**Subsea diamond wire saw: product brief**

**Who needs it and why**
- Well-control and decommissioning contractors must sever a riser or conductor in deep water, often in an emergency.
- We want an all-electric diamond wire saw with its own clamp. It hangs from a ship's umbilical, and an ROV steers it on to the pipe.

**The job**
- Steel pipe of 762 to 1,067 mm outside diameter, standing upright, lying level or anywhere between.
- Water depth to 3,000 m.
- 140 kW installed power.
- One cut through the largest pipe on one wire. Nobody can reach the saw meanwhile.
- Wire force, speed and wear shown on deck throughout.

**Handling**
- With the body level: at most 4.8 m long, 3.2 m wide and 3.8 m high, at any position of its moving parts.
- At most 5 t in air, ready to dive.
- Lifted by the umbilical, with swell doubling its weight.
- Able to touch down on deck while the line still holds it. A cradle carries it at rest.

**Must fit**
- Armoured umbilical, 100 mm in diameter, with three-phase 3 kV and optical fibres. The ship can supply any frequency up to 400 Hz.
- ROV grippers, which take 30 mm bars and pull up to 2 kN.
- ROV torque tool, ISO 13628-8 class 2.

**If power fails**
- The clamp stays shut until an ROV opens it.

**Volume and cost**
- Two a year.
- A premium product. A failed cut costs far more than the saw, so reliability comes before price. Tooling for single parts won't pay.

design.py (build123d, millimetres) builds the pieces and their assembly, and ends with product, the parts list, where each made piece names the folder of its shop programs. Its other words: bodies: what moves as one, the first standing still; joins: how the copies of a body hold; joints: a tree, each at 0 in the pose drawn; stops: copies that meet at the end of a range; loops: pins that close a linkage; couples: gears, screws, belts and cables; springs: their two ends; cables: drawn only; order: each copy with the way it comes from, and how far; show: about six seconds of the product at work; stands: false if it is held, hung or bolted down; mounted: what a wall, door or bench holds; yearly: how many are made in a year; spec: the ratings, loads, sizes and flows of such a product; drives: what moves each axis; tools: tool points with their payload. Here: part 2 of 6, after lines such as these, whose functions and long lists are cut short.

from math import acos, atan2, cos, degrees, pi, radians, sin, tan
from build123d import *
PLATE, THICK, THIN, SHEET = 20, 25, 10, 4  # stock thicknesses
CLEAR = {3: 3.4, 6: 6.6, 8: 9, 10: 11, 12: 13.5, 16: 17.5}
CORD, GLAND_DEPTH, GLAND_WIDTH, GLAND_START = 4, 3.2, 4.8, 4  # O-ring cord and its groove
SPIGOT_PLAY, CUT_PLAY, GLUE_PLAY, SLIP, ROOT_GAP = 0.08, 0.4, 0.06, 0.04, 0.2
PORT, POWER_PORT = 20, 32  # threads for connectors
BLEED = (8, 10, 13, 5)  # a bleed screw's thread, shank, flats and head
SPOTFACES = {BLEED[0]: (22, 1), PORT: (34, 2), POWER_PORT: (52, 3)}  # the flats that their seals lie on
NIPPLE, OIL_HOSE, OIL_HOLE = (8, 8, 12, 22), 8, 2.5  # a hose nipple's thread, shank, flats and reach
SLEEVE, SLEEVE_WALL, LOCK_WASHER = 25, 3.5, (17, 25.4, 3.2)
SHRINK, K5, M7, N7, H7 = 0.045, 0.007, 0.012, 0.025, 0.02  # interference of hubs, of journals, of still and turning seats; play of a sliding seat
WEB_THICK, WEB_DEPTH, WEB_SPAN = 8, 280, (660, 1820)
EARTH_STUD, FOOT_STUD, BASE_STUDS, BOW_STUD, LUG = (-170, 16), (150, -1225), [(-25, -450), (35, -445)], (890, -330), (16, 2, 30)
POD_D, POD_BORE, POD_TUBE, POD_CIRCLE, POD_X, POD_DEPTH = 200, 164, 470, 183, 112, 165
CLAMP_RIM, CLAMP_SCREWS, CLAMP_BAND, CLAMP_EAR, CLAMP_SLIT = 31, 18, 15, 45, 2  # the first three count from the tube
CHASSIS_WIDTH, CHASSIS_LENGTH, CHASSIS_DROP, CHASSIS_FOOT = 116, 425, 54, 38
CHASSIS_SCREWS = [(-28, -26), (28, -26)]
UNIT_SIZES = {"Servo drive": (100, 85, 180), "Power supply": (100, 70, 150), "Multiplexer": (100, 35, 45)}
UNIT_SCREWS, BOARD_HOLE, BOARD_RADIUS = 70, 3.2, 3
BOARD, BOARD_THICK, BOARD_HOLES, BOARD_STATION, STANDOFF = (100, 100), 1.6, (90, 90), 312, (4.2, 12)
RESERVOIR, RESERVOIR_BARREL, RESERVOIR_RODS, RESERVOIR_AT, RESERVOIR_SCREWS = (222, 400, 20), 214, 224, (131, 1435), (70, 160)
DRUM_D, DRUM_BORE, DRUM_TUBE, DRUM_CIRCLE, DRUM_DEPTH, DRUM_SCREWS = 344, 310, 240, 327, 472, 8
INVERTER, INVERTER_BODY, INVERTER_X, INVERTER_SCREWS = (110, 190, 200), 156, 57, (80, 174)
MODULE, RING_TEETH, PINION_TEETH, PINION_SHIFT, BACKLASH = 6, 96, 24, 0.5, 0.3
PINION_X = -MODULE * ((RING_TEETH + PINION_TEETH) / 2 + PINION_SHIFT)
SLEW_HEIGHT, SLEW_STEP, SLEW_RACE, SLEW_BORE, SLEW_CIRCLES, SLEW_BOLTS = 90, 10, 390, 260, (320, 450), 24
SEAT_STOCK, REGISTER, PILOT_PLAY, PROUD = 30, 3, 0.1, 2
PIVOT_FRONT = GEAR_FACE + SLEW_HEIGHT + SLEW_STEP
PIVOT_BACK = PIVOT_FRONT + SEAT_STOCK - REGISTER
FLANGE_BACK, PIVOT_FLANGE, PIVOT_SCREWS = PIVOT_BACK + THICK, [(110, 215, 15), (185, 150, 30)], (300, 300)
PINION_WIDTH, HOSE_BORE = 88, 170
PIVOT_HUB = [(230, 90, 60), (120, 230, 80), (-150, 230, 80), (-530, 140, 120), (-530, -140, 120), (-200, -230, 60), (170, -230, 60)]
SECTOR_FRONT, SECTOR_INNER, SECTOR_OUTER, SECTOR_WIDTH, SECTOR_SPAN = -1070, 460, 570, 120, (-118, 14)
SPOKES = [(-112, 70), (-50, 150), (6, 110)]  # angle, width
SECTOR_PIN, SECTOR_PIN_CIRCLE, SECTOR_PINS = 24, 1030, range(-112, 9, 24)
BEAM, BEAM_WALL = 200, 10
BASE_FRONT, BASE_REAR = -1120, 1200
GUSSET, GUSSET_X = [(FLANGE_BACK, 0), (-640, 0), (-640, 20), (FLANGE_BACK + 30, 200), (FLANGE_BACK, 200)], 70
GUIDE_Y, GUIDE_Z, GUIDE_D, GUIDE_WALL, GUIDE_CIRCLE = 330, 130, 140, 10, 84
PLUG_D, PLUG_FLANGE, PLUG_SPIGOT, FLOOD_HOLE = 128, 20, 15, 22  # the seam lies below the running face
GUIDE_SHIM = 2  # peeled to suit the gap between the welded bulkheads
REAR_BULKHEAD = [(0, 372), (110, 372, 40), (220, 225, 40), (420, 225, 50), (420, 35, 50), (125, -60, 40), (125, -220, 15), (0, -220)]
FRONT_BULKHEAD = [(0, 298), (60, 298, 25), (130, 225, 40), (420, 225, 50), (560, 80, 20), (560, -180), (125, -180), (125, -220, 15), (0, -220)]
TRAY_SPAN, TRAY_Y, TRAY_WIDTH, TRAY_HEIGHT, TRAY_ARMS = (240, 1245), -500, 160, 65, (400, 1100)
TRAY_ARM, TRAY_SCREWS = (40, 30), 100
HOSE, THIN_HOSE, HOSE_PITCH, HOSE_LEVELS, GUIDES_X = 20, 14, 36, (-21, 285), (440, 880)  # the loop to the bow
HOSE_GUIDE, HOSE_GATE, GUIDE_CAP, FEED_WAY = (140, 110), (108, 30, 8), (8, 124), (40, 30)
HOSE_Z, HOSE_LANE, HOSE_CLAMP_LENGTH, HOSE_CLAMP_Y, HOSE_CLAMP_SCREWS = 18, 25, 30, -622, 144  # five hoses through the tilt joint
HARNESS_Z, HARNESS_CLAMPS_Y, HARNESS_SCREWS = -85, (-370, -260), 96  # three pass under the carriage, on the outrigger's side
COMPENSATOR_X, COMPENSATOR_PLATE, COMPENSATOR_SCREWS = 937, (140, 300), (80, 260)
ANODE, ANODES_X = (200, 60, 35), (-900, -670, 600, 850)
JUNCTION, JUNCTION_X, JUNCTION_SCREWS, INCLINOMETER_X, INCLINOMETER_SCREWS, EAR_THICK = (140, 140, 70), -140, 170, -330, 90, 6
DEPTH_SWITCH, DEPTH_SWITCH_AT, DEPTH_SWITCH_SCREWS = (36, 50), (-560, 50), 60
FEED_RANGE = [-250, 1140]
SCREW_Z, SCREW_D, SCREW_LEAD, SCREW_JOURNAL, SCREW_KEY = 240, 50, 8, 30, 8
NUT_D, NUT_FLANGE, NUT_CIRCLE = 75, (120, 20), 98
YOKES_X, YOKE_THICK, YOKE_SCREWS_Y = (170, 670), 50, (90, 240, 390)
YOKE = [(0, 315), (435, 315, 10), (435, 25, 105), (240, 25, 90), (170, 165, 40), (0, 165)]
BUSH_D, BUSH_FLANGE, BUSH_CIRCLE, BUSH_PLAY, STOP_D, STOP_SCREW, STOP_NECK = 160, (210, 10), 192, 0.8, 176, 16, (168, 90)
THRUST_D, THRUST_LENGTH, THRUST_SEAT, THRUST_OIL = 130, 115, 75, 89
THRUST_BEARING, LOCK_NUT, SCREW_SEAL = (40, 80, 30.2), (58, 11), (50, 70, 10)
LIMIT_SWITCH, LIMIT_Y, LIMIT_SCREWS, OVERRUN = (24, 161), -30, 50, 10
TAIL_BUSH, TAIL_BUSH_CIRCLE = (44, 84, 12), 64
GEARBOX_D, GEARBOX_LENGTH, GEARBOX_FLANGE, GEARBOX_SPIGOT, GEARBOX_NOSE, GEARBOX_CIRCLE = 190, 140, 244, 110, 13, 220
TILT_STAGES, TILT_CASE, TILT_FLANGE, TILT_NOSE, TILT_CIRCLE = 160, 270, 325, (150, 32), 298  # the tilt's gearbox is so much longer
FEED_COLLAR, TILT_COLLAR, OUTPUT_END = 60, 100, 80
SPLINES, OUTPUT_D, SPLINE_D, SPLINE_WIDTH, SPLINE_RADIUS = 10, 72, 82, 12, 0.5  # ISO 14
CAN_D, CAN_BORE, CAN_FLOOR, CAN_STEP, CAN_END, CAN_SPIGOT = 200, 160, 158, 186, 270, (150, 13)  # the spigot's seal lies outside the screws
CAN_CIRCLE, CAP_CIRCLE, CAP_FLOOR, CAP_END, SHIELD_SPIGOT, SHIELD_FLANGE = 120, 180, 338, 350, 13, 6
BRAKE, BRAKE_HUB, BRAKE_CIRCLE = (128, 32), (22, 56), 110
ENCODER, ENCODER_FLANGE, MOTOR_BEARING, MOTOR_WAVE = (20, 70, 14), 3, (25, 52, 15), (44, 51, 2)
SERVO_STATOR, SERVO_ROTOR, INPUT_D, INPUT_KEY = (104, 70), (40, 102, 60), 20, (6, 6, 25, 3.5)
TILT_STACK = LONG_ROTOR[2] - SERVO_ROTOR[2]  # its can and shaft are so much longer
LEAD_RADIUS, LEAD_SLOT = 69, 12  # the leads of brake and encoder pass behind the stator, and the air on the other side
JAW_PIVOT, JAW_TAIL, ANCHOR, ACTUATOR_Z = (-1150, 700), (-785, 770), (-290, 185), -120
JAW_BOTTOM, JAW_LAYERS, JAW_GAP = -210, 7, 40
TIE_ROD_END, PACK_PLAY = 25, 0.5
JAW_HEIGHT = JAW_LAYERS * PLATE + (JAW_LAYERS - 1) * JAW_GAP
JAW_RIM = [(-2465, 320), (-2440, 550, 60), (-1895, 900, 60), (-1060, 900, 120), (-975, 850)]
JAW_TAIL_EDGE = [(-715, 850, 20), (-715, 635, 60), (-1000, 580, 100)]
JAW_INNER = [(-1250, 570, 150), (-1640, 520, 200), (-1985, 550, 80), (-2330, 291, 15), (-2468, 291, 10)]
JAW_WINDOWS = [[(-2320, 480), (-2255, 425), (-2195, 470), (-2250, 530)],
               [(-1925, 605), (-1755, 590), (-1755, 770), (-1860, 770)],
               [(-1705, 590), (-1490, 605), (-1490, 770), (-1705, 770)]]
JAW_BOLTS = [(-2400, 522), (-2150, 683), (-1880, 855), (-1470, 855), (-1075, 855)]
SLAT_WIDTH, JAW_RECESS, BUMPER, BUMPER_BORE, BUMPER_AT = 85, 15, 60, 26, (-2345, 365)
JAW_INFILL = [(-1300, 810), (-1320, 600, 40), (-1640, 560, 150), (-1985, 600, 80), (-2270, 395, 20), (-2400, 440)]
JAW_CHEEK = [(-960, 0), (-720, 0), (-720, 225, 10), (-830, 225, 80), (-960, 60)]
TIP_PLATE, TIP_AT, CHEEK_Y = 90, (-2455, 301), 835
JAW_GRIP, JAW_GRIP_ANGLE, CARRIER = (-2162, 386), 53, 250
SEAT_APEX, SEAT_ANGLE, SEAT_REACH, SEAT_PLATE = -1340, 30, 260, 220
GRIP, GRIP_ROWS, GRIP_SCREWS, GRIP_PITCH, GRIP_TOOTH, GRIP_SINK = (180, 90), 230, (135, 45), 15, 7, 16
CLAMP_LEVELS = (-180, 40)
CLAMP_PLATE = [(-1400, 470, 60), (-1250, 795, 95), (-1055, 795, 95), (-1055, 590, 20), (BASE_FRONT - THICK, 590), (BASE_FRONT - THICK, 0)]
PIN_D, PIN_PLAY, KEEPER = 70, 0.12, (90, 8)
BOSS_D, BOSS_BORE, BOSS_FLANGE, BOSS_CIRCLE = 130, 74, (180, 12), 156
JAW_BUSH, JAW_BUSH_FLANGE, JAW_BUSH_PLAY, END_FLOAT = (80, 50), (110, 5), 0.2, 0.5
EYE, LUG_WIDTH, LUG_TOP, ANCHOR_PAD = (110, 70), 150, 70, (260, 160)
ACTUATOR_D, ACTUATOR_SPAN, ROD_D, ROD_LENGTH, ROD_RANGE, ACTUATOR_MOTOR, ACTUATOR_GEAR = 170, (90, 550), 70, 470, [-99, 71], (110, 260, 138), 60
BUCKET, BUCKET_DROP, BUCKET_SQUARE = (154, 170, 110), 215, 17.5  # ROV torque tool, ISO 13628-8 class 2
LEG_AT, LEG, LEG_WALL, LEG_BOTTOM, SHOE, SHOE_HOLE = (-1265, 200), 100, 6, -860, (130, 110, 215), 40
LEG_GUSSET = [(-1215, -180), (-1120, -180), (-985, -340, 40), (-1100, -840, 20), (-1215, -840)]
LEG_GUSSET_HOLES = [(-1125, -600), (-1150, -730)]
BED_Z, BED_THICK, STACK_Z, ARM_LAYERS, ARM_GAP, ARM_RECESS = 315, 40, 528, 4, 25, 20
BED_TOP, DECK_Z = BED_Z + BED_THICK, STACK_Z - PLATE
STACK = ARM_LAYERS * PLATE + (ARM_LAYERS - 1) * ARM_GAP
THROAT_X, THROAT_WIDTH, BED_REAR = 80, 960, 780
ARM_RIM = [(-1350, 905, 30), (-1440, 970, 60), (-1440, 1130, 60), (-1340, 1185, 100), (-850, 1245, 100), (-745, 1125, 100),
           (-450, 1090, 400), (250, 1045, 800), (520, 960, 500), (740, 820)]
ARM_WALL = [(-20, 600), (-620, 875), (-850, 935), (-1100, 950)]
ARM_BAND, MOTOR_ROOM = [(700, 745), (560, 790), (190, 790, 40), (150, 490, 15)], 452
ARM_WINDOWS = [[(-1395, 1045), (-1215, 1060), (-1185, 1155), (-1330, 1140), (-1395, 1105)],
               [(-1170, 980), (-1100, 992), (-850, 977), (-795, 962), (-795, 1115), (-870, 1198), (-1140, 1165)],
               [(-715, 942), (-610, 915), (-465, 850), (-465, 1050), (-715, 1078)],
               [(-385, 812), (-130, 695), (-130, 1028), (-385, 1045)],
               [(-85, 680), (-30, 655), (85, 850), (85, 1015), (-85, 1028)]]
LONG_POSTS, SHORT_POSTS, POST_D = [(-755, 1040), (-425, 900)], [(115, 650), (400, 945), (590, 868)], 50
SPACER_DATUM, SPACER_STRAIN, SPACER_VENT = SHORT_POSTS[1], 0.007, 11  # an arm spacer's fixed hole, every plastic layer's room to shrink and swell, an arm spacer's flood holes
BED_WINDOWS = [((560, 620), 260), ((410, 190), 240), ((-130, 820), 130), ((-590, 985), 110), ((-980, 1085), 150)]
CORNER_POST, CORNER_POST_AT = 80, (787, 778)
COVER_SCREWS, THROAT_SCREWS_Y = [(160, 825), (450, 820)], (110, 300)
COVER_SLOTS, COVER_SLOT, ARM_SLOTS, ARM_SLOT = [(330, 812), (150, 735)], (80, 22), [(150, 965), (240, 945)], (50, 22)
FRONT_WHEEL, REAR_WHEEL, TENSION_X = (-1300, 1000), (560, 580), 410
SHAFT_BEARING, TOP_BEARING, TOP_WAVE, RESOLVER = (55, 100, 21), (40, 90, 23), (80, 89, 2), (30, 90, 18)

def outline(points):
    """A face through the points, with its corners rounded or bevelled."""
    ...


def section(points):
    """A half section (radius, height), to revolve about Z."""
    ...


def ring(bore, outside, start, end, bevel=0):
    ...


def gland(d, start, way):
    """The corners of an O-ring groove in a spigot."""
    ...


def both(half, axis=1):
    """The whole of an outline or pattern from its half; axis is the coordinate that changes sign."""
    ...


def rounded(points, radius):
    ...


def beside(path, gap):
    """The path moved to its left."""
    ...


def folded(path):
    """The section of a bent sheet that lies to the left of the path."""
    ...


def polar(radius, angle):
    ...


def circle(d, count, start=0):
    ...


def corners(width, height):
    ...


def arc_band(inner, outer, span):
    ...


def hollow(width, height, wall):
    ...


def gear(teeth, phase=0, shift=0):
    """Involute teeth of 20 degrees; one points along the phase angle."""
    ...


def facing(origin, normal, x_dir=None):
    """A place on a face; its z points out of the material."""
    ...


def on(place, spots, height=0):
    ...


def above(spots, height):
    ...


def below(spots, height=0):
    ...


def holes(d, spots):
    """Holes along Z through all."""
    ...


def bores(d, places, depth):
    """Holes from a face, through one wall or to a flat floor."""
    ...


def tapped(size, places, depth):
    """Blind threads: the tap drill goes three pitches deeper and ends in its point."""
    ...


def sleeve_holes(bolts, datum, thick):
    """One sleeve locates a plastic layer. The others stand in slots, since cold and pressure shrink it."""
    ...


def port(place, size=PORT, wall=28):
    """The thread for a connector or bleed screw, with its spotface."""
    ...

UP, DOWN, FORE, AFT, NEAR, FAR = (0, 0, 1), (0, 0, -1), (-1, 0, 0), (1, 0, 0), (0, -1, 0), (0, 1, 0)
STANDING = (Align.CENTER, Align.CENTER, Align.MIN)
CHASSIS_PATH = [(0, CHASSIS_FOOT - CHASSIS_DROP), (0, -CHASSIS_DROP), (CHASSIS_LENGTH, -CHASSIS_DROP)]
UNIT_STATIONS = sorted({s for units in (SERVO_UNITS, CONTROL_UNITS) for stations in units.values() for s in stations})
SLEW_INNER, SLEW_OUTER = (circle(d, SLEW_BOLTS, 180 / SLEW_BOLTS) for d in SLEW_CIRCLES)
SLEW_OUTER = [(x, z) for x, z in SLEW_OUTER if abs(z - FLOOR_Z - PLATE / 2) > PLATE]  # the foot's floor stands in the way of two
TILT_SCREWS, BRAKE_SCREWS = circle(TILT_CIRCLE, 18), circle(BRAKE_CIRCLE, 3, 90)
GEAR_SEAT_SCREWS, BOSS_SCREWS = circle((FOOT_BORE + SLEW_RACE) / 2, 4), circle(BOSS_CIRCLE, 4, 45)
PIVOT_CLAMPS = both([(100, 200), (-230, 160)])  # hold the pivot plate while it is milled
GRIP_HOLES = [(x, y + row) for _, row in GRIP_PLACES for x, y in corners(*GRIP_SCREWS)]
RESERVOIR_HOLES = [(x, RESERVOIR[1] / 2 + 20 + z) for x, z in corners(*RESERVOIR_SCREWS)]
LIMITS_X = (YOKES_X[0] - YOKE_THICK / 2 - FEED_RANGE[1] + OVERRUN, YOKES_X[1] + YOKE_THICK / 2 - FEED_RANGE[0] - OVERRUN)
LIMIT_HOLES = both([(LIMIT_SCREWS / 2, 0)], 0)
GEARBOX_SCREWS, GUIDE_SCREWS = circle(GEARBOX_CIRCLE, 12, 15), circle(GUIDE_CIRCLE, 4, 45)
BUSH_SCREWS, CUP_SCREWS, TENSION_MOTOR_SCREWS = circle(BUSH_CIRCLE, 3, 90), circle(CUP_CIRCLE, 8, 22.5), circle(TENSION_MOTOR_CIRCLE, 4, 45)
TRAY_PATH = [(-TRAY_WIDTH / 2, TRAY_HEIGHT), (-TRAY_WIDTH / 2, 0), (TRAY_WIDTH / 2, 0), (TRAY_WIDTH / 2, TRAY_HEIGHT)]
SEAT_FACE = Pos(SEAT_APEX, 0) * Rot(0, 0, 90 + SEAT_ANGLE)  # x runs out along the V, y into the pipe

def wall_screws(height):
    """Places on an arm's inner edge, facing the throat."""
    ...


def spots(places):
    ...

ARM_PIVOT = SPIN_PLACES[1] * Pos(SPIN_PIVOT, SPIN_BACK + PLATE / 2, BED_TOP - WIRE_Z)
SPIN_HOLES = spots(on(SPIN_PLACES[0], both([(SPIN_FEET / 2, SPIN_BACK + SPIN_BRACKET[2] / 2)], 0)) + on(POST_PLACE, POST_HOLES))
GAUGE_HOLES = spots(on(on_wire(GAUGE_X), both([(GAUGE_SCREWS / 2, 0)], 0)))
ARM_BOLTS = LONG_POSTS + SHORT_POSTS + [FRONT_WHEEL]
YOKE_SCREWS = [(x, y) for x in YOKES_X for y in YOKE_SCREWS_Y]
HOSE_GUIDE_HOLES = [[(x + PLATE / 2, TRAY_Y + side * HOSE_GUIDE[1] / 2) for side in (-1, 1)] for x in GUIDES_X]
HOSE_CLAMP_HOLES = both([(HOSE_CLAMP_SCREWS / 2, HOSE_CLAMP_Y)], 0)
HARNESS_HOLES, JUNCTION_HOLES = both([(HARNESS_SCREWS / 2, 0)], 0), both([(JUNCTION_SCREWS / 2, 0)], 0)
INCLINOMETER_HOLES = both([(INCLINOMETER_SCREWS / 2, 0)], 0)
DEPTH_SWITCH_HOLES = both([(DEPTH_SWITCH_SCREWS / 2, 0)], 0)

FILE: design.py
def make_saddle(d, reach):
    """Reach is from the tube's axis to the web."""
    half = d / 2 + CLAMP_RIM
    with BuildPart() as saddle:
        extrude(outline(both([(half, -CLAMP_SLIT), (half, 50 - d / 2, 20), (d / 2 - 20, -reach)], 0)), PLATE)
        holes(d, [(0, 0)])
        tapped(8, [facing((x * (d / 2 + CLAMP_SCREWS), -CLAMP_SLIT, PLATE / 2), FAR) for x in (-1, 1)], 22)
    return saddle.part


def make_pod_saddle():
    return make_saddle(POD_D, WEB_DEPTH - POD_DEPTH)


def make_inverter_saddle():
    return make_saddle(DRUM_D, DRUM_DEPTH - WEB_DEPTH - WEB_THICK)


def clamp_screws(d):
    return [facing((x * (d / 2 + CLAMP_SCREWS), CLAMP_EAR, PLATE / 2), FAR) for x in (-1, 1)]


def make_clamp(d):
    with BuildPart() as clamp:
        with BuildSketch():
            Circle(d / 2 + CLAMP_BAND)
            Rectangle(d + 2 * CLAMP_RIM, 2 * CLAMP_EAR)
            Circle(d / 2, mode=Mode.SUBTRACT)
            split(bisect_by=Plane.ZX.offset(CLAMP_SLIT))
        extrude(amount=PLATE)
        bores(CLEAR[8], clamp_screws(d), CLAMP_EAR)
    return clamp.part


def make_pod_clamp():
    return make_clamp(POD_D)


def make_inverter_clamp():
    return make_clamp(DRUM_D)


def make_wire_inverter():
    width, length, height = INVERTER
    with BuildPart() as inverter:
        Box(width, length, THIN, align=STANDING)
        Box(width, INVERTER_BODY, height, align=STANDING)
        holes(CLEAR[6], corners(*INVERTER_SCREWS))
    return inverter.part


RESERVOIR_MOUNTS = [facing((x, POD_DEPTH - WEB_DEPTH, z), NEAR) for x, z in RESERVOIR_HOLES]


def make_frame_compensator():
    """A barrel between two flanges on tie rods, with a foot toward the web."""
    flats, length, flange = RESERVOIR
    with BuildPart() as reservoir:
        Cylinder(RESERVOIR_BARREL / 2, length, align=STANDING)
        with BuildSketch(Plane.XY, Plane.XY.offset(length - flange)):
            RegularPolygon(flats / 2, 8, major_radius=False, rotation=22.5)
        extrude(amount=flange)
        with Locations(*circle(RESERVOIR_RODS, 8, 22.5)):
            Cylinder(4, length, align=STANDING)
        with Locations((0, POD_DEPTH - WEB_DEPTH, 0)):
            Box(RESERVOIR_SCREWS[0] + 30, 35, length, align=(Align.CENTER, Align.MIN, Align.MIN))
        bores(8, RESERVOIR_MOUNTS, 16)
    return reservoir.part


def make_bleed_screw():
    size, shank, flats, head = BLEED
    with BuildPart() as screw:
        revolve(ring(0, size, -shank, 0), Axis.Z)
        with BuildSketch():
            RegularPolygon(flats / 2, 6, major_radius=False)
        extrude(amount=head)
    return screw.part


def make_oil_nipple():
    size, shank, flats, reach = NIPPLE
    with BuildPart() as nipple:
        revolve(ring(0, size, -shank, 0), Axis.Z)
        with BuildSketch():
            RegularPolygon(flats / 2, 6, major_radius=False)
        extrude(amount=6)
        Cylinder(OIL_HOSE / 2 + 1, reach, align=STANDING)
        holes(4, [(0, 0)])
    return nipple.part


def make_pod_chassis():
    """X runs along the pod."""
    middle, face = CHASSIS_WIDTH / 2, SHEET - CHASSIS_DROP
    with BuildPart() as chassis:
        extrude(folded(CHASSIS_PATH), CHASSIS_WIDTH)
        bores(CLEAR[6], [facing((SHEET, y, middle + x), AFT) for x, y in CHASSIS_SCREWS], SHEET)
        bores(CLEAR[6], [facing((x, face, middle + side * UNIT_SCREWS / 2), FAR) for x in UNIT_STATIONS for side in (-1, 1)], SHEET)
        bores(STANDOFF[0], [facing((BOARD_STATION + x, face, middle + y), FAR) for x, y in corners(*BOARD_HOLES)], SHEET)
    return chassis.part


def make_pod_unit(name):
    width, height, length = UNIT_SIZES[name]
    with BuildPart() as unit:
        Box(length, width, height, align=STANDING)
        chamfer(unit.edges().filter_by(Axis.X).group_by(Axis.Z)[-1], 6)
        bores(6, below(both([(0, UNIT_SCREWS / 2)])), 12)
    return unit.part


def make_controller_board():
    with BuildPart() as board:
        with BuildSketch():
            RectangleRounded(*BOARD, BOARD_RADIUS)
        extrude(amount=BOARD_THICK)
        holes(BOARD_HOLE, corners(*BOARD_HOLES))
    return board.part


def make_connector(size=PORT):
    """A bulkhead connector with its keyed plug and locking sleeve."""
    r = size / 2
    with BuildPart() as connector:
        revolve(section([(0, -15), (r, -15), (r, 0), (r + 2, 0), (r + 2, 12), (r + 6, 12), (r + 6, 34, -2), (r + 2, 34), (r + 1, 45), (0, 45)]), Axis.Z)
        with BuildSketch():
            RegularPolygon(1.5 * r + 1, 6)
        extrude(amount=9)
    return connector.part


# Base

def make_spine():
    """Z runs from the front bulkhead; Y is up."""
    with BuildPart() as spine:
        extrude(hollow(BEAM, BEAM, BEAM_WALL), BASE_REAR - BASE_FRONT)
        bores(10, [facing((side * BEAM / 2, 0, x - BASE_FRONT), (side, 0, 0)) for x in ANODES_X for side in (-1, 1)], BEAM_WALL)
        bores(8, [facing((0, BEAM / 2, x - BASE_FRONT), FAR)
                  for x in [JUNCTION_X + x for x, _ in JUNCTION_HOLES] + [INCLINOMETER_X + x for x, _ in INCLINOMETER_HOLES]], BEAM_WALL)
        bores(8, [facing((LIMIT_Y, BEAM / 2, x + u - BASE_FRONT), FAR) for x in LIMITS_X for u, _ in LIMIT_HOLES], BEAM_WALL)
        bores(8, [facing((DEPTH_SWITCH_AT[1], BEAM / 2, DEPTH_SWITCH_AT[0] + u - BASE_FRONT), FAR) for u, _ in DEPTH_SWITCH_HOLES], BEAM_WALL)
    return spine.part


def make_outrigger():
    """Z runs from the spine; Y is up."""
    with BuildPart() as beam:
        extrude(hollow(BEAM, BEAM, BEAM_WALL), -FLANGE_BACK - BEAM / 2)
        bores(8, [facing((x, BEAM / 2, -y - BEAM / 2), FAR) for x, y in BASE_STUDS + HOSE_CLAMP_HOLES], BEAM_WALL)
        bores(8, [facing((-BEAM / 2, BEAM / 2 + HARNESS_Z + z, -y - BEAM / 2), FORE) for y in HARNESS_CLAMPS_Y for z, _ in HARNESS_HOLES], BEAM_WALL)
        bores(FLOOD_HOLE, [facing((0, -BEAM / 2, 40), NEAR)], BEAM_WALL)  # drains
    return beam.part


def make_clamp_shell(hoses, span):
    """One half of a hose clamp; span is between its screws."""
    with BuildPart() as shell:
        Box(span + 20, HOSE_CLAMP_LENGTH, HOSE_Z, align=STANDING)
        for k, d in enumerate(hoses):
            bores(d, [facing(((k - len(hoses) // 2) * HOSE_LANE, HOSE_CLAMP_LENGTH, HOSE_Z), FAR)], 2 * HOSE_CLAMP_LENGTH)
        holes(CLEAR[8], both([(span / 2, 0)], 0))
    return shell.part


def make_hose_clamp():
    return make_clamp_shell([HOSE] * 5, HOSE_CLAMP_SCREWS)


def make_harness_clamp():
    return make_clamp_shell([THIN_HOSE, HOSE, HOSE], HARNESS_SCREWS)


def make_outrigger_gusset():
    with BuildPart() as gusset:
        extrude(outline(GUSSET), THIN)
    return gusset.part


def make_outrigger_flange():
    """The slewing race's screws pass the pivot plate and end in it."""
    with BuildPart() as flange:
        extrude(outline(both(both(PIVOT_FLANGE), 0)), THICK)
        holes(HOSE_BORE, [(0, 0)])
        holes(16, SLEW_INNER)
        holes(CLEAR[16], corners(*PIVOT_SCREWS))
    return flange.part


def make_pivot_plate():
    """The recess for the slewing race and the gearbox's bore, milled in one set-up, fix the gears' centres."""
    with BuildPart() as plate:
        with BuildSketch():
            for angle, width in SPOKES:
                Rectangle(SECTOR_OUTER, width, rotation=angle, align=(Align.MIN, Align.CENTER))
            Circle(SECTOR_INNER, mode=Mode.INTERSECT)
            add(outline(PIVOT_HUB))
            offset(amount=THIN)
            offset(amount=-THIN)  # rounds the spokes' roots
        extrude(amount=SEAT_STOCK)
        bores(SLEW_RACE + PILOT_PLAY, above([(0, 0)], SEAT_STOCK), REGISTER)
        holes(HOSE_BORE, [(0, 0)])
        holes(CLEAR[16], SLEW_INNER)
        holes(16, corners(*PIVOT_SCREWS))
        holes(CLEAR[6], PIVOT_CLAMPS)
        holes(TILT_NOSE[0] + PILOT_PLAY, [(PINION_X, 0)])
        holes(12, [(PINION_X + x, -z) for x, z in TILT_SCREWS])
    return plate.part


def make_sector_rim():
    with BuildPart() as rim:
        extrude(arc_band(SECTOR_INNER, SECTOR_INNER + THIN, SECTOR_SPAN), SECTOR_WIDTH, dir=UP)
    return rim.part


def make_sector_cheek():
    with BuildPart() as cheek:
        extrude(arc_band(SECTOR_INNER + THIN, SECTOR_OUTER, SECTOR_SPAN), THIN, dir=UP)
        holes(SECTOR_PIN + CUT_PLAY, [polar(SECTOR_PIN_CIRCLE / 2, angle) for angle in SECTOR_PINS])
    return cheek.part


def make_sector_pin():
    with BuildPart() as pin:
        Cylinder(SECTOR_PIN / 2, SECTOR_WIDTH + 12, align=STANDING)
    return pin.part


def guide_holes():
    for y in (-GUIDE_Y, GUIDE_Y):
        holes(CLEAR[16], [(y + u, GUIDE_Z + v) for u, v in GUIDE_SCREWS])
        holes(FLOOD_HOLE, [(y, GUIDE_Z)])
    holes(BEAM / 2, [(0, -BEAM / 2)])


def make_front_bulkhead():
    with BuildPart() as bulkhead:
        extrude(outline(both(FRONT_BULKHEAD, 0)), THICK)
        guide_holes()
        holes(TAIL_BUSH[0] + CUT_PLAY, [(0, SCREW_Z)])
        holes(8, [(y, SCREW_Z + z) for y, z in circle(TAIL_BUSH_CIRCLE, 4, 45)])
    return bulkhead.part


def make_rear_bulkhead():
    with BuildPart() as bulkhead:
        extrude(outline(both(REAR_BULKHEAD, 0)), THICK)
        guide_holes()
        holes(THRUST_D + CUT_PLAY, [(0, SCREW_Z)])
        holes(12, [(y, SCREW_Z + z) for y, z in GEARBOX_SCREWS])
        holes(FEED_WAY[0], [(0, FEED_WAY[1])])
    return bulkhead.part


def make_clamp_plate():
    behind = THICK + PLATE
    vee = [(SEAT_APEX + behind / cos(radians(SEAT_ANGLE)), 0, 60), (*spots(on(SEAT_FACE, [(SEAT_REACH + SEAT_PLATE / 2 + 15, -behind)]))[0], 15)]
    with BuildPart() as plate:
        extrude(outline(both(vee + CLAMP_PLATE)), PLATE)
        holes(BOSS_D + CUT_PLAY, both([JAW_PIVOT]))
        holes(10, both(spots(on(Pos(*JAW_PIVOT), BOSS_SCREWS))))
    return plate.part


def make_seat_plate():
    with BuildPart() as plate:
        Box(SEAT_PLATE, JAW_HEIGHT - 2 * PLATE, PLATE, align=STANDING)
        holes(12, GRIP_HOLES)
    return plate.part


def make_grip_plate():
    """Crossed vee grooves leave pointed teeth out to the edges."""
    vee = outline([(0, THICK - GRIP_TOOTH), (GRIP_TOOTH, THICK), (-GRIP_TOOTH, THICK)])
    with BuildPart() as plate:
        Box(*GRIP, THICK, align=STANDING)
        for plane, span in zip((Plane.XZ, Plane.YZ), GRIP):
            with BuildSketch(plane), GridLocations(GRIP_PITCH, 0, span // GRIP_PITCH + 1, 1):
                add(vee)
            extrude(amount=GRIP[0], both=True, mode=Mode.SUBTRACT)
        with Locations(*above(corners(*GRIP_SCREWS), THICK)):
            CounterBoreHole(CLEAR[12] / 2, 10, GRIP_SINK)
    return plate.part


BOSS_Z, BOSS_LENGTH = JAW_BOTTOM + PLATE + JAW_BUSH_FLANGE[1] + END_FLOAT, JAW_HEIGHT - 2 * (PLATE + JAW_BUSH_FLANGE[1]) - END_FLOAT
BOSS_SEAT = CLAMP_LEVELS[1] + PLATE - BOSS_Z


def make_pivot_boss():
    """It is bolted into the clamp plates with its bushes in, so that no weld draws their seats."""
    r, seat, end = JAW_BUSH[0] / 2, JAW_BUSH[1] + 2, BOSS_LENGTH
    with BuildPart() as boss:
        revolve(section([(r, 0, -1), (BOSS_D / 2, 0, -2), (BOSS_D / 2, end, -2), (r, end, -1), (r, end - seat), (BOSS_BORE / 2, end - seat),
                         (BOSS_BORE / 2, seat), (r, seat)]), Axis.Z)
        revolve(ring(BOSS_D, BOSS_FLANGE[0], BOSS_SEAT, BOSS_SEAT + BOSS_FLANGE[1]), Axis.Z)
        holes(CLEAR[10], BOSS_SCREWS)
    return boss.part


def flanged(bore, d, length, flange, thick):
    """A bush that goes in along -Z as far as its flange."""
    return section([(bore / 2, -length, -0.5), (d / 2, -length, -1), (d / 2, 0), (flange / 2, 0), (flange / 2, thick, -0.5), (bore / 2, thick, -1)])


def make_jaw_bush():
    with BuildPart() as bush:
        revolve(flanged(PIN_D + JAW_BUSH_PLAY, JAW_BUSH[0] + 0.09, JAW_BUSH[1], *JAW_BUSH_FLANGE), Axis.Z)
    return bush.part


def make_anchor_pad():
    """It spreads an actuator's thrust to the corners of the spine."""
    with BuildPart() as pad:
        with BuildSketch():
            RectangleRounded(*ANCHOR_PAD, 20)
        extrude(amount=PLATE)
    return pad.part


def make_anchor_lug():
    reach = ANCHOR[1] - BEAM / 2 - PLATE
    with BuildPart() as lug:
        extrude(outline(both([(LUG_WIDTH / 2 + 20, -reach), (LUG_WIDTH / 2 - 10, LUG_TOP, 55)], 0)), PLATE)
        holes(PIN_D + 0.2, [(0, 0)])
    return lug.part


def make_leg():
    with BuildPart() as leg:
        extrude(hollow(LEG, LEG, LEG_WALL), CLAMP_LEVELS[0] - LEG_BOTTOM)
        bores(FLOOD_HOLE, [facing((0, LEG, z), FAR) for z in (60, CLAMP_LEVELS[0] - LEG_BOTTOM - 60)], 2 * LEG)
    return leg.part


def make_leg_shoe():
    with BuildPart() as shoe:
        extrude(hollow(*SHOE[:2], LEG_WALL), SHOE[2])
        bores(SHOE_HOLE, [facing((SHOE[0] / 2, 0, SHOE[2] / 2), AFT)], SHOE[0])
    return shoe.part


def make_leg_gusset():
    with BuildPart() as gusset:
        extrude(outline(LEG_GUSSET), THIN)
        holes(56, LEG_GUSSET_HOLES)
    return gusset.part


def make_tray_arm():
    with BuildPart() as arm:
        Box(*TRAY_ARM, TRAY_WIDTH / 2 - TRAY_Y - BEAM / 2 - THIN, align=STANDING)
        bores(8, [facing((0, TRAY_ARM[1] / 2, -TRAY_Y - BEAM / 2 + side * TRAY_SCREWS / 2), FAR) for side in (-1, 1)], TRAY_ARM[1])
    return arm.part


def make_hose_tray():
    with BuildPart() as tray:
        extrude(folded(TRAY_PATH), TRAY_SPAN[1] - TRAY_SPAN[0])
        bores(CLEAR[8], [facing((side * TRAY_SCREWS / 2, SHEET, x - TRAY_SPAN[0]), FAR) for x in TRAY_ARMS for side in (-1, 1)], SHEET)
        bores(CLEAR[8], [facing((y - TRAY_Y, SHEET, x - TRAY_SPAN[0]), FAR) for x, y in HOSE_GUIDE_HOLES[0]], SHEET)
    return tray.part


TRAY_REACH, HANGER_REACH = HOSE_LEVELS[0] + TRAY_HEIGHT - SHEET, DECK_Z - HOSE_LEVELS[1]  # from a guide's foot to the hoses


def guide_cap_screws(reach):
    return [facing((side * GUIDE_CAP[1] / 2, reach + HOSE_GATE[1] / 2, PLATE / 2), FAR) for side in (-1, 1)]


def make_hose_guide(reach):
    """Y runs from its foot to the open gate, into which the hoses are laid with their plugs on."""
    (width, screws), (gate, depth, radius) = HOSE_GUIDE, HOSE_GATE
    top = reach + depth / 2
    with BuildPart() as guide:
        extrude(outline(both([(width / 2, 0), (width / 2, top), (gate / 2, top), (gate / 2, top - depth, radius)], 0)), PLATE)
        tapped(8, [facing((side * screws / 2, 0, PLATE / 2), NEAR) for side in (-1, 1)], 14)
        tapped(6, guide_cap_screws(reach), 14)
    return guide.part


def make_guide_cap():
    with BuildPart() as cap:
        Box(HOSE_GUIDE[0], PLATE, GUIDE_CAP[0], align=STANDING)
        holes(CLEAR[6], both([(GUIDE_CAP[1] / 2, 0)], 0))
    return cap.part


def make_tray_guide():
    return make_hose_guide(TRAY_REACH)


def make_hose_hanger():
    return make_hose_guide(HANGER_REACH)


def make_compensator_plate():
    with BuildPart() as plate:
        with BuildSketch():
            RectangleRounded(*COMPENSATOR_PLATE, 15)
        extrude(amount=THIN)
        holes(CLEAR[10], corners(*COMPENSATOR_SCREWS))
    return plate.part


def make_compensator():
    with BuildPart() as can:
        revolve(section([(0, 0), (148, 0), (148, -18), (115, -18), (115, -215), (155, -215, 8), (155, -275, 12), (0, -275)]), Axis.Z)
        bores(10, above(corners(*COMPENSATOR_SCREWS), 0), 18)
    return can.part


def make_anode():
    with BuildPart() as anode:
        Box(*ANODE, align=STANDING)
        chamfer(anode.edges().group_by(Axis.Z)[-1], 10)
        holes(CLEAR[10], [(0, 0)])
    return anode.part


def make_junction_box():
    with BuildPart() as box:
        Box(*JUNCTION, align=STANDING)
        fillet(box.edges().filter_by(Axis.Z), 12)
        Box(JUNCTION_SCREWS + 26, 30, EAR_THICK, align=STANDING)
        holes(CLEAR[8], JUNCTION_HOLES)
    return box.part


def make_depth_switch():
    """Its port looks up into the open sea."""
    d, height = DEPTH_SWITCH
    with BuildPart() as switch:
        Cylinder(d / 2, height, align=STANDING)
        Box(DEPTH_SWITCH_SCREWS + 24, 26, EAR_THICK, align=STANDING)
        holes(CLEAR[8], DEPTH_SWITCH_HOLES)
        bores(6, above([(0, 0)], height), 12)
    return switch.part


def make_inclinometer():
    with BuildPart() as sensor:
        Cylinder(32, 45, align=STANDING)
        Box(INCLINOMETER_SCREWS + 24, 26, EAR_THICK, align=STANDING)
        holes(CLEAR[8], INCLINOMETER_HOLES)
    return sensor.part


# Feed

def make_limit_switch():
    """It looks up at the bridge of a yoke."""
    d, height = LIMIT_SWITCH
    with BuildPart() as switch:
        Cylinder(d / 2, height, align=STANDING)
        Box(LIMIT_SCREWS + 20, d + 2, EAR_THICK, align=STANDING)
        holes(CLEAR[8], LIMIT_HOLES)
    return switch.part


def make_guide_tube():
    with BuildPart() as tube:
        revolve(ring(GUIDE_D - 2 * GUIDE_WALL, GUIDE_D, 0, BASE_REAR - BASE_FRONT - 2 * PLUG_FLANGE - GUIDE_SHIM), Axis.Z)
    return tube.part


def make_guide_shim():
    with BuildPart() as shim:
        revolve(ring(FLOOD_HOLE, PLUG_D, 0, GUIDE_SHIM), Axis.Z)
        holes(CLEAR[16], GUIDE_SCREWS)
    return shim.part


def make_guide_plug():
    spigot, end = GUIDE_D / 2 - GUIDE_WALL - CUT_PLAY / 2, PLUG_FLANGE + PLUG_SPIGOT
    with BuildPart() as plug:
        revolve(section([(FLOOD_HOLE / 2, 0), (PLUG_D / 2, 0, -2), (PLUG_D / 2, PLUG_FLANGE), (spigot, PLUG_FLANGE), (spigot, end, -1),
                         (FLOOD_HOLE / 2, end)]), Axis.Z)
        holes(16, GUIDE_SCREWS)
    return plug.part


FRONT_STOP = YOKES_X[0] - YOKE_THICK / 2 - BUSH_FLANGE[1] - FEED_RANGE[1] - BASE_FRONT
REAR_STOP = BASE_REAR - YOKES_X[1] - YOKE_THICK / 2 - BUSH_FLANGE[1] + FEED_RANGE[0]


def make_feed_stop(length, neck=None):
    with BuildPart() as stop:
        revolve(ring(GUIDE_D + BUSH_PLAY, STOP_D, 0, length, 1), Axis.Z)
        if neck:
            revolve(ring(neck[0], STOP_D, length - neck[1], length), Axis.Z, mode=Mode.SUBTRACT)
        bores(8, [facing((0, STOP_D / 2, length / 2), FAR)], STOP_D / 2)
    return stop.part


def make_front_stop():
    return make_feed_stop(FRONT_STOP)


def make_rear_stop():
    return make_feed_stop(REAR_STOP, STOP_NECK)

def make_yoke():
    with BuildPart() as yoke:
        extrude(outline(both(YOKE, 0)), YOKE_THICK)
        holes(BUSH_D, both([(GUIDE_Y, GUIDE_Z)], 0))
        holes(6, both([(GUIDE_Y + y, GUIDE_Z + z) for y, z in BUSH_SCREWS], 0))
        holes(NUT_D + 0.2, [(0, SCREW_Z)])
        holes(10, [(y, SCREW_Z + z) for y, z in circle(NUT_CIRCLE, 4, 45)])
        tapped(16, [facing((side * y, BED_Z, YOKE_THICK / 2), FAR) for y in YOKE_SCREWS_Y for side in (-1, 1)], 34)
    return yoke.part


def make_guide_bush():
    """Shoulder screws keep it in, since cold water shrinks acetal out of a press fit."""
    with BuildPart() as bush:
        revolve(flanged(GUIDE_D + BUSH_PLAY, BUSH_D - SPIGOT_PLAY, YOKE_THICK, *BUSH_FLANGE), Axis.Z)
        holes(CLEAR[8], BUSH_SCREWS)
    return bush.part


FEED_FACE = BASE_REAR + THICK + PLATE  # where the gearbox is bolted on


def make_feed_screw():
    """Tr50 x 8, bought with its ends and the seal's land turned and its key fitted; Z runs aft from the gearbox's face."""
    front, journal = BASE_FRONT - FEED_FACE, THRUST_BEARING[0] / 2
    with BuildPart() as screw:
        revolve(section([(0, front - 40), (SCREW_JOURNAL / 2, front - 40, -2), (SCREW_JOURNAL / 2, front + 4), (SCREW_D / 2, front + 4),
                         (SCREW_D / 2, -THRUST_SEAT),
                         (journal, -THRUST_SEAT), (journal, -30), (SCREW_JOURNAL / 2, -30), (SCREW_JOURNAL / 2, 50, -1), (0, 50)]), Axis.Z)
        with Locations((0, 0, -5)):
            Box(SCREW_JOURNAL / 2 + 3, SCREW_KEY, 50, align=(Align.MIN, Align.CENTER, Align.MIN))
    return screw.part


def make_feed_nut():
    with BuildPart() as nut:
        revolve(flanged(SCREW_D + 0.2, NUT_D, 70, *NUT_FLANGE), Axis.Z)
        holes(CLEAR[10], circle(NUT_CIRCLE, 4, 45))
    return nut.part


def make_screw_bush():
    with BuildPart() as bush:
        revolve(flanged(SCREW_JOURNAL + 0.1, TAIL_BUSH[0], THICK, *TAIL_BUSH[1:]), Axis.Z)
        holes(CLEAR[8], circle(TAIL_BUSH_CIRCLE, 4, 45))
    return bush.part


THRUST_NIPPLE = facing((THRUST_D / 2, 0, -THRUST_OIL), AFT)
THRUST_BLEED = facing((0, THRUST_D / 2 - SPOTFACES[BLEED[0]][1], -THRUST_OIL), FAR)


def make_thrust_housing():
    """It is full of the compensator's oil, between the screw's seal and an O-ring on the gearbox's spigot."""
    seat, spigot, floor = THRUST_BEARING[1] / 2, GEARBOX_SPIGOT / 2 + SPIGOT_PLAY / 2, -GEARBOX_NOSE - 0.5
    with BuildPart() as housing:
        revolve(section([(seat - 5, -THRUST_LENGTH, -1), (THRUST_D / 2, -THRUST_LENGTH, -3), (THRUST_D / 2, -PLATE), (GEARBOX_FLANGE / 2, -PLATE, -1),
                         (GEARBOX_FLANGE / 2, 0, -1), (spigot, 0, -1), (spigot, floor), (seat, floor, -1), (seat, -THRUST_SEAT),
                         (seat - 5, -THRUST_SEAT)]), Axis.Z)
        holes(CLEAR[12], GEARBOX_SCREWS)
        port(THRUST_BLEED, BLEED[0], THRUST_D / 2)
        bores(NIPPLE[0], [THRUST_NIPPLE], THRUST_D / 2)
    return housing.part


def make_thrust_ring():
    with BuildPart() as spacer:
        revolve(ring(THRUST_BEARING[1] - 9, THRUST_BEARING[1] - 0.2, 0, THRUST_SEAT - THRUST_BEARING[2] - GEARBOX_NOSE, 0.5), Axis.Z)
    return spacer.part


def make_lock_nut():
    """GUK M40 x 1.5."""
    with BuildPart() as nut:
        revolve(ring(THRUST_BEARING[0], LOCK_NUT[0], 0, LOCK_NUT[1]), Axis.Z)
        with PolarLocations(LOCK_NUT[0] / 2, 4):
            Box(5, 6, 4 * LOCK_NUT[1], mode=Mode.SUBTRACT)
    return nut.part


# Feed and tilt drives

INPUT_END = OUTPUT_END + 44


CAN_NOSE = GEARBOX_LENGTH - CAN_SPIGOT[1]  # the face on which can and gearbox meet


def make_gearbox(face, d, flange, spigot, nose, collar, screws):
    """Face is where it is bolted on; the output's collar runs in its nose."""
    recess, rim, lip, room = CAN_NOSE, GEARBOX_LENGTH - 0.2, face - nose, collar / 2 + 5.1
    with BuildPart() as case:
        revolve(section([(room, lip + 5), (collar / 2 + 0.1, lip + 5), (collar / 2 + 0.1, lip), (spigot / 2, lip, -0.5), (spigot / 2, face),
                         (flange / 2, face), (flange / 2, face + PLATE, -2), (d / 2, face + PLATE), (d / 2, rim, -1), (CAN_SPIGOT[0] / 2, rim, -1),
                         (CAN_SPIGOT[0] / 2, recess), (16, recess), (16, INPUT_END + 0.2), (22.1, INPUT_END + 0.2), (22.1, OUTPUT_END + 0.2),
                         (room, OUTPUT_END + 0.2)]), Axis.Z)
        holes(CLEAR[12], screws)
        bores(8, above(circle(CAN_CIRCLE, 4, 45), recess), 22)
    return case.part


def make_feed_gearbox():
    with BuildPart() as case:
        add(make_gearbox(0, GEARBOX_D, GEARBOX_FLANGE, GEARBOX_SPIGOT, GEARBOX_NOSE, FEED_COLLAR, GEARBOX_SCREWS))
        revolve(section(gland(GEARBOX_SPIGOT, -GLAND_START, -1)), Axis.Z, mode=Mode.SUBTRACT)
    return case.part


def make_tilt_gearbox():
    return make_gearbox(-TILT_STAGES, TILT_CASE, TILT_FLANGE, *TILT_NOSE, TILT_COLLAR, TILT_SCREWS)


PINION_BACK = -TILT_STAGES - (PIVOT_BACK - PIVOT_FRONT) - SLEW_STEP - (SLEW_HEIGHT - PINION_WIDTH) / 2  # along the drive
OUTPUT_TIP = PINION_BACK - PINION_WIDTH + 1


def make_tilt_output():
    """The keeper clamps the pinion against the collar."""
    seat, collar, inside = (OUTPUT_D - SLIP) / 2, TILT_COLLAR / 2, 5.2 - TILT_STAGES - TILT_NOSE[1]
    with BuildPart() as shaft:
        revolve(section([(0, OUTPUT_TIP), (seat, OUTPUT_TIP, -1), (seat, PINION_BACK), (collar, PINION_BACK), (collar, inside), (collar + 5, inside),
                         (collar + 5, OUTPUT_END), (0, OUTPUT_END)]), Axis.Z)
        with Locations((0, 0, OUTPUT_TIP + 1)), PolarLocations(0, SPLINES):
            Box(SPLINE_D / 2 - 0.4, SPLINE_WIDTH - SLIP, PINION_WIDTH - 2, align=(Align.MIN, Align.CENTER, Align.MIN))
        bores(16, below([(0, 0)], OUTPUT_TIP), 36)
    return shaft.part


def make_feed_output():
    end, inside, collar = -GEARBOX_NOSE - 2, 5.2 - GEARBOX_NOSE, FEED_COLLAR / 2
    with BuildPart() as shaft:
        revolve(section([(SCREW_JOURNAL / 2, end), (collar, end), (collar, inside), (collar + 5, inside), (collar + 5, OUTPUT_END), (0, OUTPUT_END),
                         (0, 55), (SCREW_JOURNAL / 2, 55)]), Axis.Z)
        with Locations((0, 0, end)):
            Box(SCREW_JOURNAL / 2 + 3.3, SCREW_KEY, 55 - end, align=(Align.MIN, Align.CENTER, Align.MIN), mode=Mode.SUBTRACT)
    return shaft.part


def make_gearbox_input():
    with BuildPart() as sun:
        revolve(ring(INPUT_D, 44, OUTPUT_END + 0.2, INPUT_END), Axis.Z)
        keyway(INPUT_D, INPUT_KEY[0], 2.8)
    return sun.part


CAN_PORT = facing((0, SPOTFACES[PORT][1] - CAN_D / 2, (CAN_FLOOR + CAN_STEP) / 2), NEAR)


def make_drive_can(longer=0):
    spigot, nose, end, (_, seat, width) = CAN_SPIGOT[0] - SPIGOT_PLAY, CAN_NOSE, CAN_END + longer, MOTOR_BEARING
    with BuildPart() as can:
        revolve(section([(22, nose, -0.5), (spigot / 2, nose, -1), *gland(spigot, nose + GLAND_START, 1), (spigot / 2, GEARBOX_LENGTH),
                         (CAN_D / 2, GEARBOX_LENGTH, -2), (CAN_D / 2, end, -1),
                         (CAN_BORE / 2, end, -1), (CAN_BORE / 2, CAN_STEP), (CAN_BORE / 2 - 5, CAN_STEP), (CAN_BORE / 2 - 5, CAN_FLOOR),
                         ((seat + H7) / 2, CAN_FLOOR, -0.5), ((seat + H7) / 2, CAN_FLOOR - width), (22, CAN_FLOOR - width)]), Axis.Z)
        holes(CLEAR[8], circle(CAN_CIRCLE, 4, 45))
        tapped(8, above(circle(CAP_CIRCLE, 6), end), 22)
        port(CAN_PORT)
    return can.part


def make_long_drive_can():
    return make_drive_can(TILT_STACK)


SERVO_MAGNETS = CAN_STEP + 5
SERVO_TAIL, CAP_START = CAN_END - SHIELD_SPIGOT, CAN_END + SHIELD_FLANGE  # the rear bearing's shoulder, and the cap's mouth
BRAKE_SEAT = CAP_START + SHIELD_SPIGOT
ENCODER_SEAT, CAP_BLEED = BRAKE_SEAT + BRAKE[1], (0, CAN_BORE / 2 - 8)


def make_end_shield():
    """The rear bearing slides in it against a wave washer; brake and encoder go on behind it, in the open."""
    spigot, seat, bore = CAN_BORE - SPIGOT_PLAY, (MOTOR_BEARING[1] + H7) / 2, MOTOR_WAVE[0] / 2 - 1
    floor = SERVO_TAIL + MOTOR_BEARING[2] + MOTOR_WAVE[2]
    with BuildPart() as shield:
        revolve(section([(seat, SERVO_TAIL, -1), (spigot / 2, SERVO_TAIL, -1), *gland(spigot, CAN_END - GLAND_START, -1)[::-1], (spigot / 2, CAN_END),
                         (CAN_D / 2, CAN_END, -0.5), (CAN_D / 2, CAP_START, -0.5), (spigot / 2, CAP_START), *gland(spigot, CAP_START + GLAND_START, 1),
                         (spigot / 2, BRAKE_SEAT, -1), (bore, BRAKE_SEAT, -0.5), (bore, floor), (seat, floor)]), Axis.Z)
        holes(CLEAR[8], circle(CAP_CIRCLE, 6))
        holes(LEAD_SLOT - 1, both([(0, LEAD_RADIUS)]))
        tapped(6, above(BRAKE_SCREWS, BRAKE_SEAT), 18)
    return shield.part


def make_drive_cap():
    with BuildPart() as cap:
        revolve(section([(0, CAP_END), (CAN_D / 2, CAP_END, -3), (CAN_D / 2, CAP_START, -1), (CAN_BORE / 2, CAP_START, -1), (CAN_BORE / 2, CAP_FLOOR),
                         (20, CAP_FLOOR), (20, CAP_FLOOR + 2), (0, CAP_FLOOR + 2)]), Axis.Z)
        holes(CLEAR[8], circle(CAP_CIRCLE, 6))
        holes(BLEED[0], [CAP_BLEED])
    return cap.part


INPUT_KEY_Z = INPUT_END - 16


def keyseat(d, key, middle, turn=0):
    """DIN 6885 A, on the +X side or turned from there."""
    width, _, length, depth = key
    with BuildSketch(Plane.YZ.rotated((0, 0, turn)).offset(d / 2 - depth)) as seat:
        with Locations((0, middle)):
            SlotOverall(length, width, rotation=90)
    extrude(seat.sketch, depth, mode=Mode.SUBTRACT)


def make_drive_shaft(stock=0, longer=0):
    """Stock is what the lathe leaves for the grinder."""
    plug, journal, seat, brake, sensor = (d / 2 + stock for d in (INPUT_D - SLIP, MOTOR_BEARING[0] + K5, SERVO_ROTOR[0] + SHRINK,
                                                                  BRAKE_HUB[0] + SHRINK, ENCODER[0] - GLUE_PLAY))
    nose, step = OUTPUT_END + 12, CAN_FLOOR - MOTOR_BEARING[2] - 2
    rear, tail, hub, neck, end = (z + longer for z in (SERVO_MAGNETS + SERVO_ROTOR[2], SERVO_TAIL, BRAKE_SEAT + 1, ENCODER_SEAT, ENCODER_SEAT + ENCODER[2]))
    with BuildPart() as shaft:
        revolve(section([(0, nose), (plug, nose, -1), (plug, step), (journal, step, -0.5), (journal, CAN_FLOOR), (16, CAN_FLOOR), (16, CAN_STEP - 5),
                         (24, CAN_STEP - 5, -1), (24, SERVO_MAGNETS), (seat, SERVO_MAGNETS), (seat, rear, -1), (16, rear), (16, tail),
                         (journal, tail), (journal, hub, -0.5), (brake, hub), (brake, neck, -0.5),
                         (sensor, neck), (sensor, end, -0.5), (0, end)]), Axis.Z)
        keyseat(INPUT_D, INPUT_KEY, INPUT_KEY_Z)
    return shaft.part


def make_long_drive_shaft(stock=0):
    return make_drive_shaft(stock, TILT_STACK)


def lead_slot(radius, count=1):
    with PolarLocations(radius - 4, count):
        Box(radius, LEAD_SLOT, 400, align=(Align.MIN, Align.CENTER, Align.CENTER), mode=Mode.SUBTRACT)


def make_servo_stator(bore, length):
    with BuildPart() as stator:
        revolve(ring(bore, CAN_BORE - SPIGOT_PLAY, 0, length), Axis.Z)
        lead_slot(LEAD_RADIUS, 2)
    return stator.part


def make_ring(bore, outside, width, start=0):
    """A bought ring: half a bearing or resolver, a magnet rotor, a tyre, a washer, a seal."""
    with BuildPart() as part:
        revolve(ring(bore, outside, start, start + width), Axis.Z)
    return part.part


def make_inner_ring(bore, outside, width):
    return make_ring(bore, bore + 0.32 * (outside - bore), width)


def make_outer_ring(bore, outside, width):
    return make_ring(bore + 0.32 * (outside - bore) + 0.4, outside, width)


def make_top_bearing(outer):
    bore, outside, width = TOP_BEARING
    with BuildPart() as race:
        add((make_outer_ring if outer else make_inner_ring)(*TOP_BEARING))
        with Locations((0, 0, width / 2)):
            Torus(bore / 2 + 0.16 * (outside - bore), width / 4 + 0.03 * outer, mode=Mode.SUBTRACT if outer else Mode.ADD)
    return race.part


def make_brake():
    with BuildPart() as brake:
        revolve(ring(BRAKE_HUB[1] + 0.4, BRAKE[0], 0, BRAKE[1]), Axis.Z)
        holes(CLEAR[6], BRAKE_SCREWS)
    return brake.part


def make_encoder_stator():
    """The brake's screws hold its flange."""
    with BuildPart() as stator:
        add(make_outer_ring(*ENCODER))
        revolve(ring(ENCODER[1], BRAKE[0], 0, ENCODER_FLANGE), Axis.Z)
        holes(CLEAR[6], BRAKE_SCREWS)
    return stator.part


def make_slew_gear():
    with BuildPart() as outer:
        extrude(gear(RING_TEETH, 180 / RING_TEETH), SLEW_HEIGHT, dir=UP)
        holes(SLEW_RACE + 0.2, [(0, 0)])
        holes(16, SLEW_OUTER)
    return outer.part


def make_slew_race():
    with BuildPart() as inner:
        revolve(ring(SLEW_BORE, SLEW_RACE, 0, SLEW_HEIGHT), Axis.Z)
        holes(CLEAR[16], SLEW_INNER)
    return inner.part


def keyway(bore, width, depth):
    """DIN 6885."""
    Box(bore / 2 + depth, width, 2000, align=(Align.MIN, Align.CENTER, Align.CENTER), mode=Mode.SUBTRACT)


def make_pinion():
    with BuildPart() as pinion:
        extrude(gear(PINION_TEETH, shift=PINION_SHIFT), PINION_WIDTH, dir=UP)
        holes(OUTPUT_D, [(0, 0)])
        with BuildSketch():
            with PolarLocations(SPLINE_D / 4, SPLINES):
                RectangleRounded(SPLINE_D / 2, SPLINE_WIDTH, SPLINE_RADIUS)
        extrude(amount=PINION_WIDTH, mode=Mode.SUBTRACT)
    return pinion.part


# Jaws

def make_jaw_plate():
    with BuildPart() as plate:
        extrude(outline(JAW_RIM[1:] + JAW_TAIL_EDGE + JAW_INNER), PLATE)
        for window in JAW_WINDOWS:
            extrude(outline(rounded(window, 15)), PLATE, mode=Mode.SUBTRACT)
        holes(PIN_D + 0.2, [JAW_PIVOT, JAW_TAIL])
        holes(CLEAR[16], JAW_BOLTS + [BUMPER_AT])
    return plate.part


def jaw_band(recess):
    inner = [(-2400, 326), *[(x, y, 40) for x, y, _ in beside(JAW_RIM, -SLAT_WIDTH)[1:3]], (-1040, JAW_RIM[3][1] - SLAT_WIDTH)]
    return outline(beside(JAW_RIM, -recess) + inner[::-1])


def make_jaw_slat():
    with BuildPart() as slat:
        extrude(jaw_band(0), PLATE)
        holes(SLEEVE + CUT_PLAY, JAW_BOLTS)
    return slat.part


def make_jaw_spacer():
    with BuildPart() as spacer:
        extrude(jaw_band(JAW_RECESS), JAW_GAP)
        sleeve_holes(JAW_BOLTS, JAW_BOLTS[2], JAW_GAP)
    return spacer.part


def make_jaw_infill():
    """The last layer is faced to suit, so that the pack slides in between the welded plates."""
    with BuildPart() as infill:
        extrude(outline(beside(JAW_RIM, -JAW_RECESS) + [(-1040, JAW_RIM[3][1] - SLAT_WIDTH), (*JAW_INFILL[0], 20), *JAW_INFILL[1:-1], (*JAW_INFILL[-1], 15),
                (-2408, 326)]), JAW_GAP - PACK_PLAY)
        sleeve_holes(JAW_BOLTS, JAW_BOLTS[2], JAW_GAP)
    return infill.part


def make_distance_tube(length):
    """It lets a bolt clamp metal on metal through a plastic spacer."""
    with BuildPart() as tube:
        revolve(ring(SLEEVE - 2 * SLEEVE_WALL, SLEEVE, 0, length), Axis.Z)
    return tube.part


def make_jaw_pillar():
    return make_distance_tube(JAW_HEIGHT - 2 * PLATE)


def make_spacer_sleeve():
    return make_distance_tube(ARM_GAP)


def make_grip_carrier():
    with BuildPart() as carrier:
        Box(CARRIER, JAW_HEIGHT - 2 * PLATE, PLATE, align=STANDING)
        holes(12, GRIP_HOLES)
    return carrier.part


def make_jaw_tip():
    with BuildPart() as tip:
        Box(TIP_PLATE, JAW_HEIGHT - 2 * PLATE, THIN, align=(Align.MIN, Align.MIN, Align.MIN))
    return tip.part


def make_jaw_cheek():
    with BuildPart() as cheek:
        extrude(outline(JAW_CHEEK), THIN)
    return cheek.part


def make_jaw_bumper():
    with BuildPart() as bumper:
        revolve(ring(BUMPER_BORE, BUMPER, 0, JAW_HEIGHT - 2 * PLATE), Axis.Z)
    return bumper.part


def make_pin(length, d=PIN_D - PIN_PLAY):
    with BuildPart() as pin:
        revolve(ring(0, d, 0, length, 1.5), Axis.Z)
        tapped(16, above([(0, 0)], length) + below([(0, 0)]), 30)
    return pin.part


ANCHOR_GAP = EYE[1] + 2


def make_jaw_pin():
    return make_pin(JAW_HEIGHT)


def make_anchor_pin():
    return make_pin(ANCHOR_GAP + 2 * PLATE)


def make_keeper():
    with BuildPart() as keeper:
        revolve(ring(CLEAR[16], KEEPER[0], 0, KEEPER[1]), Axis.Z)
    return keeper.part


def make_actuator():
    """X runs from the anchor pin to the rod; gear and motor lie under the screw, and the ROV's torque bucket looks down."""
    (start, end), (motor, length, drop), (mouth, bucket, depth) = ACTUATOR_SPAN, ACTUATOR_MOTOR, BUCKET
    with BuildPart() as case:
        Cylinder(EYE[0] / 2, EYE[1])
        Box(start, 90, EYE[1], align=(Align.MIN, Align.CENTER, Align.CENTER))
        with BuildSketch(Plane.YZ.offset(start)):
            Circle(ACTUATOR_D / 2)
        extrude(amount=end - start)
        with BuildSketch(Plane.YZ.offset(start)):
            with Locations((0, -drop)):
                Circle(motor / 2)
        extrude(amount=length)
        with BuildSketch(Plane.YZ.offset(start)):
            with Locations((0, -drop / 2)):
                Rectangle(motor - 10, drop)
        extrude(amount=ACTUATOR_GEAR)
        with Locations((start + length + bucket / 2 + 5, 0, -BUCKET_DROP)):
            Cylinder(bucket / 2, BUCKET_DROP - ACTUATOR_D / 3, align=STANDING)
            Cylinder(mouth / 2, depth, align=STANDING, mode=Mode.SUBTRACT)
            with Locations((0, 0, depth)):
                Box(BUCKET_SQUARE, BUCKET_SQUARE, 40, align=(Align.CENTER, Align.CENTER, Align.MAX))
        bores(ROD_D + 0.1, [facing((end, 0, 0), AFT)], end - start - 100)  # gear and thrust bearing take the rest
        holes(PIN_D, [(0, 0)])
    return case.part


def make_actuator_rod():
    with BuildPart() as rod:
        with BuildSketch(Plane.YZ.offset(-ROD_LENGTH)):
            Circle(ROD_D / 2)
        extrude(amount=ROD_LENGTH - 45)
        Cylinder(EYE[0] / 2, ROD_D + 4)
        holes(PIN_D, [(0, 0)])
    return rod.part


# Bow

def make_bed():
    with BuildPart() as bed:
        extrude(outline([(*ARM_RIM[-1], 60), (BED_REAR, 700, 100), (BED_REAR, 0), (THROAT_X, 0), (THROAT_X, THROAT_WIDTH / 2 + THIN, 100),
                         *rounded(ARM_WALL, 200), *ARM_RIM[:-1]]), BED_THICK)
        for spot, d in BED_WINDOWS:
            holes(d, [spot])
        holes(CLEAR[16], YOKE_SCREWS + LONG_POSTS + SHORT_POSTS)
        holes(CLEAR[12], [FRONT_WHEEL])
        holes(CLEAR[8], SPIN_HOLES + GAUGE_HOLES)
        holes(8, spots([ARM_PIVOT]))
    return bed.part


def make_post(d, length, size):
    with BuildPart() as post:
        revolve(ring(0, d, 0, length, 1), Axis.Z)
        tapped(size, above([(0, 0)], length) + below([(0, 0)]), 2 * size + 2)
    return post.part


def make_long_post():
    return make_post(POST_D, STACK_Z - BED_TOP, 16)


def make_short_post():
    return make_post(POST_D, DECK_Z - BED_TOP, 16)


def make_corner_post():
    with BuildPart() as post:
        revolve(section([(0, 0), (CORNER_POST / 2, 0, -1), (CORNER_POST / 2, STACK, 8), (0, STACK)]), Axis.Z)
        tapped(16, below([(0, 0)]), 34)
    return post.part


def make_arm_plate():
    with BuildPart() as plate:
        extrude(outline([*ARM_RIM, *ARM_BAND, (THROAT_X, THROAT_WIDTH / 2 + THIN), *ARM_WALL]), PLATE)
        for window in ARM_WINDOWS:
            extrude(outline(rounded(window, 12)), PLATE, mode=Mode.SUBTRACT)
        with BuildSketch(), Locations(*ARM_SLOTS):
            SlotOverall(*ARM_SLOT)
        extrude(amount=PLATE, mode=Mode.SUBTRACT)
        holes(MOTOR_ROOM, [REAR_WHEEL])
        holes(CLEAR[16], ARM_BOLTS)
        holes(8, COVER_SCREWS)
        tapped(8, list(wall_screws(PLATE / 2)), 18)
    return plate.part


def make_arm_spacer():
    """One sleeve locates it, and the others stand in slots. The sea floods the plates' windows through it."""
    rim = beside([ARM_WALL[-1], *ARM_RIM], -ARM_RECESS)[1:]
    with BuildPart() as spacer:
        extrude(outline([*rim, *beside(ARM_BAND, -5)[:-1], (160, 610, 15), *rounded(beside(ARM_WALL, -THIN), 40)]), ARM_GAP)
        holes(MOTOR_ROOM + THIN, [REAR_WHEEL])
        sleeve_holes(ARM_BOLTS, SPACER_DATUM, ARM_GAP)
        holes(SPACER_VENT, [tuple(round(sum(v) / len(v)) for v in zip(*window)) for window in ARM_WINDOWS])
    return spacer.part


WALL_LEVELS = [PLATE / 2 + k * (PLATE + ARM_GAP) for k in (1, 2)]
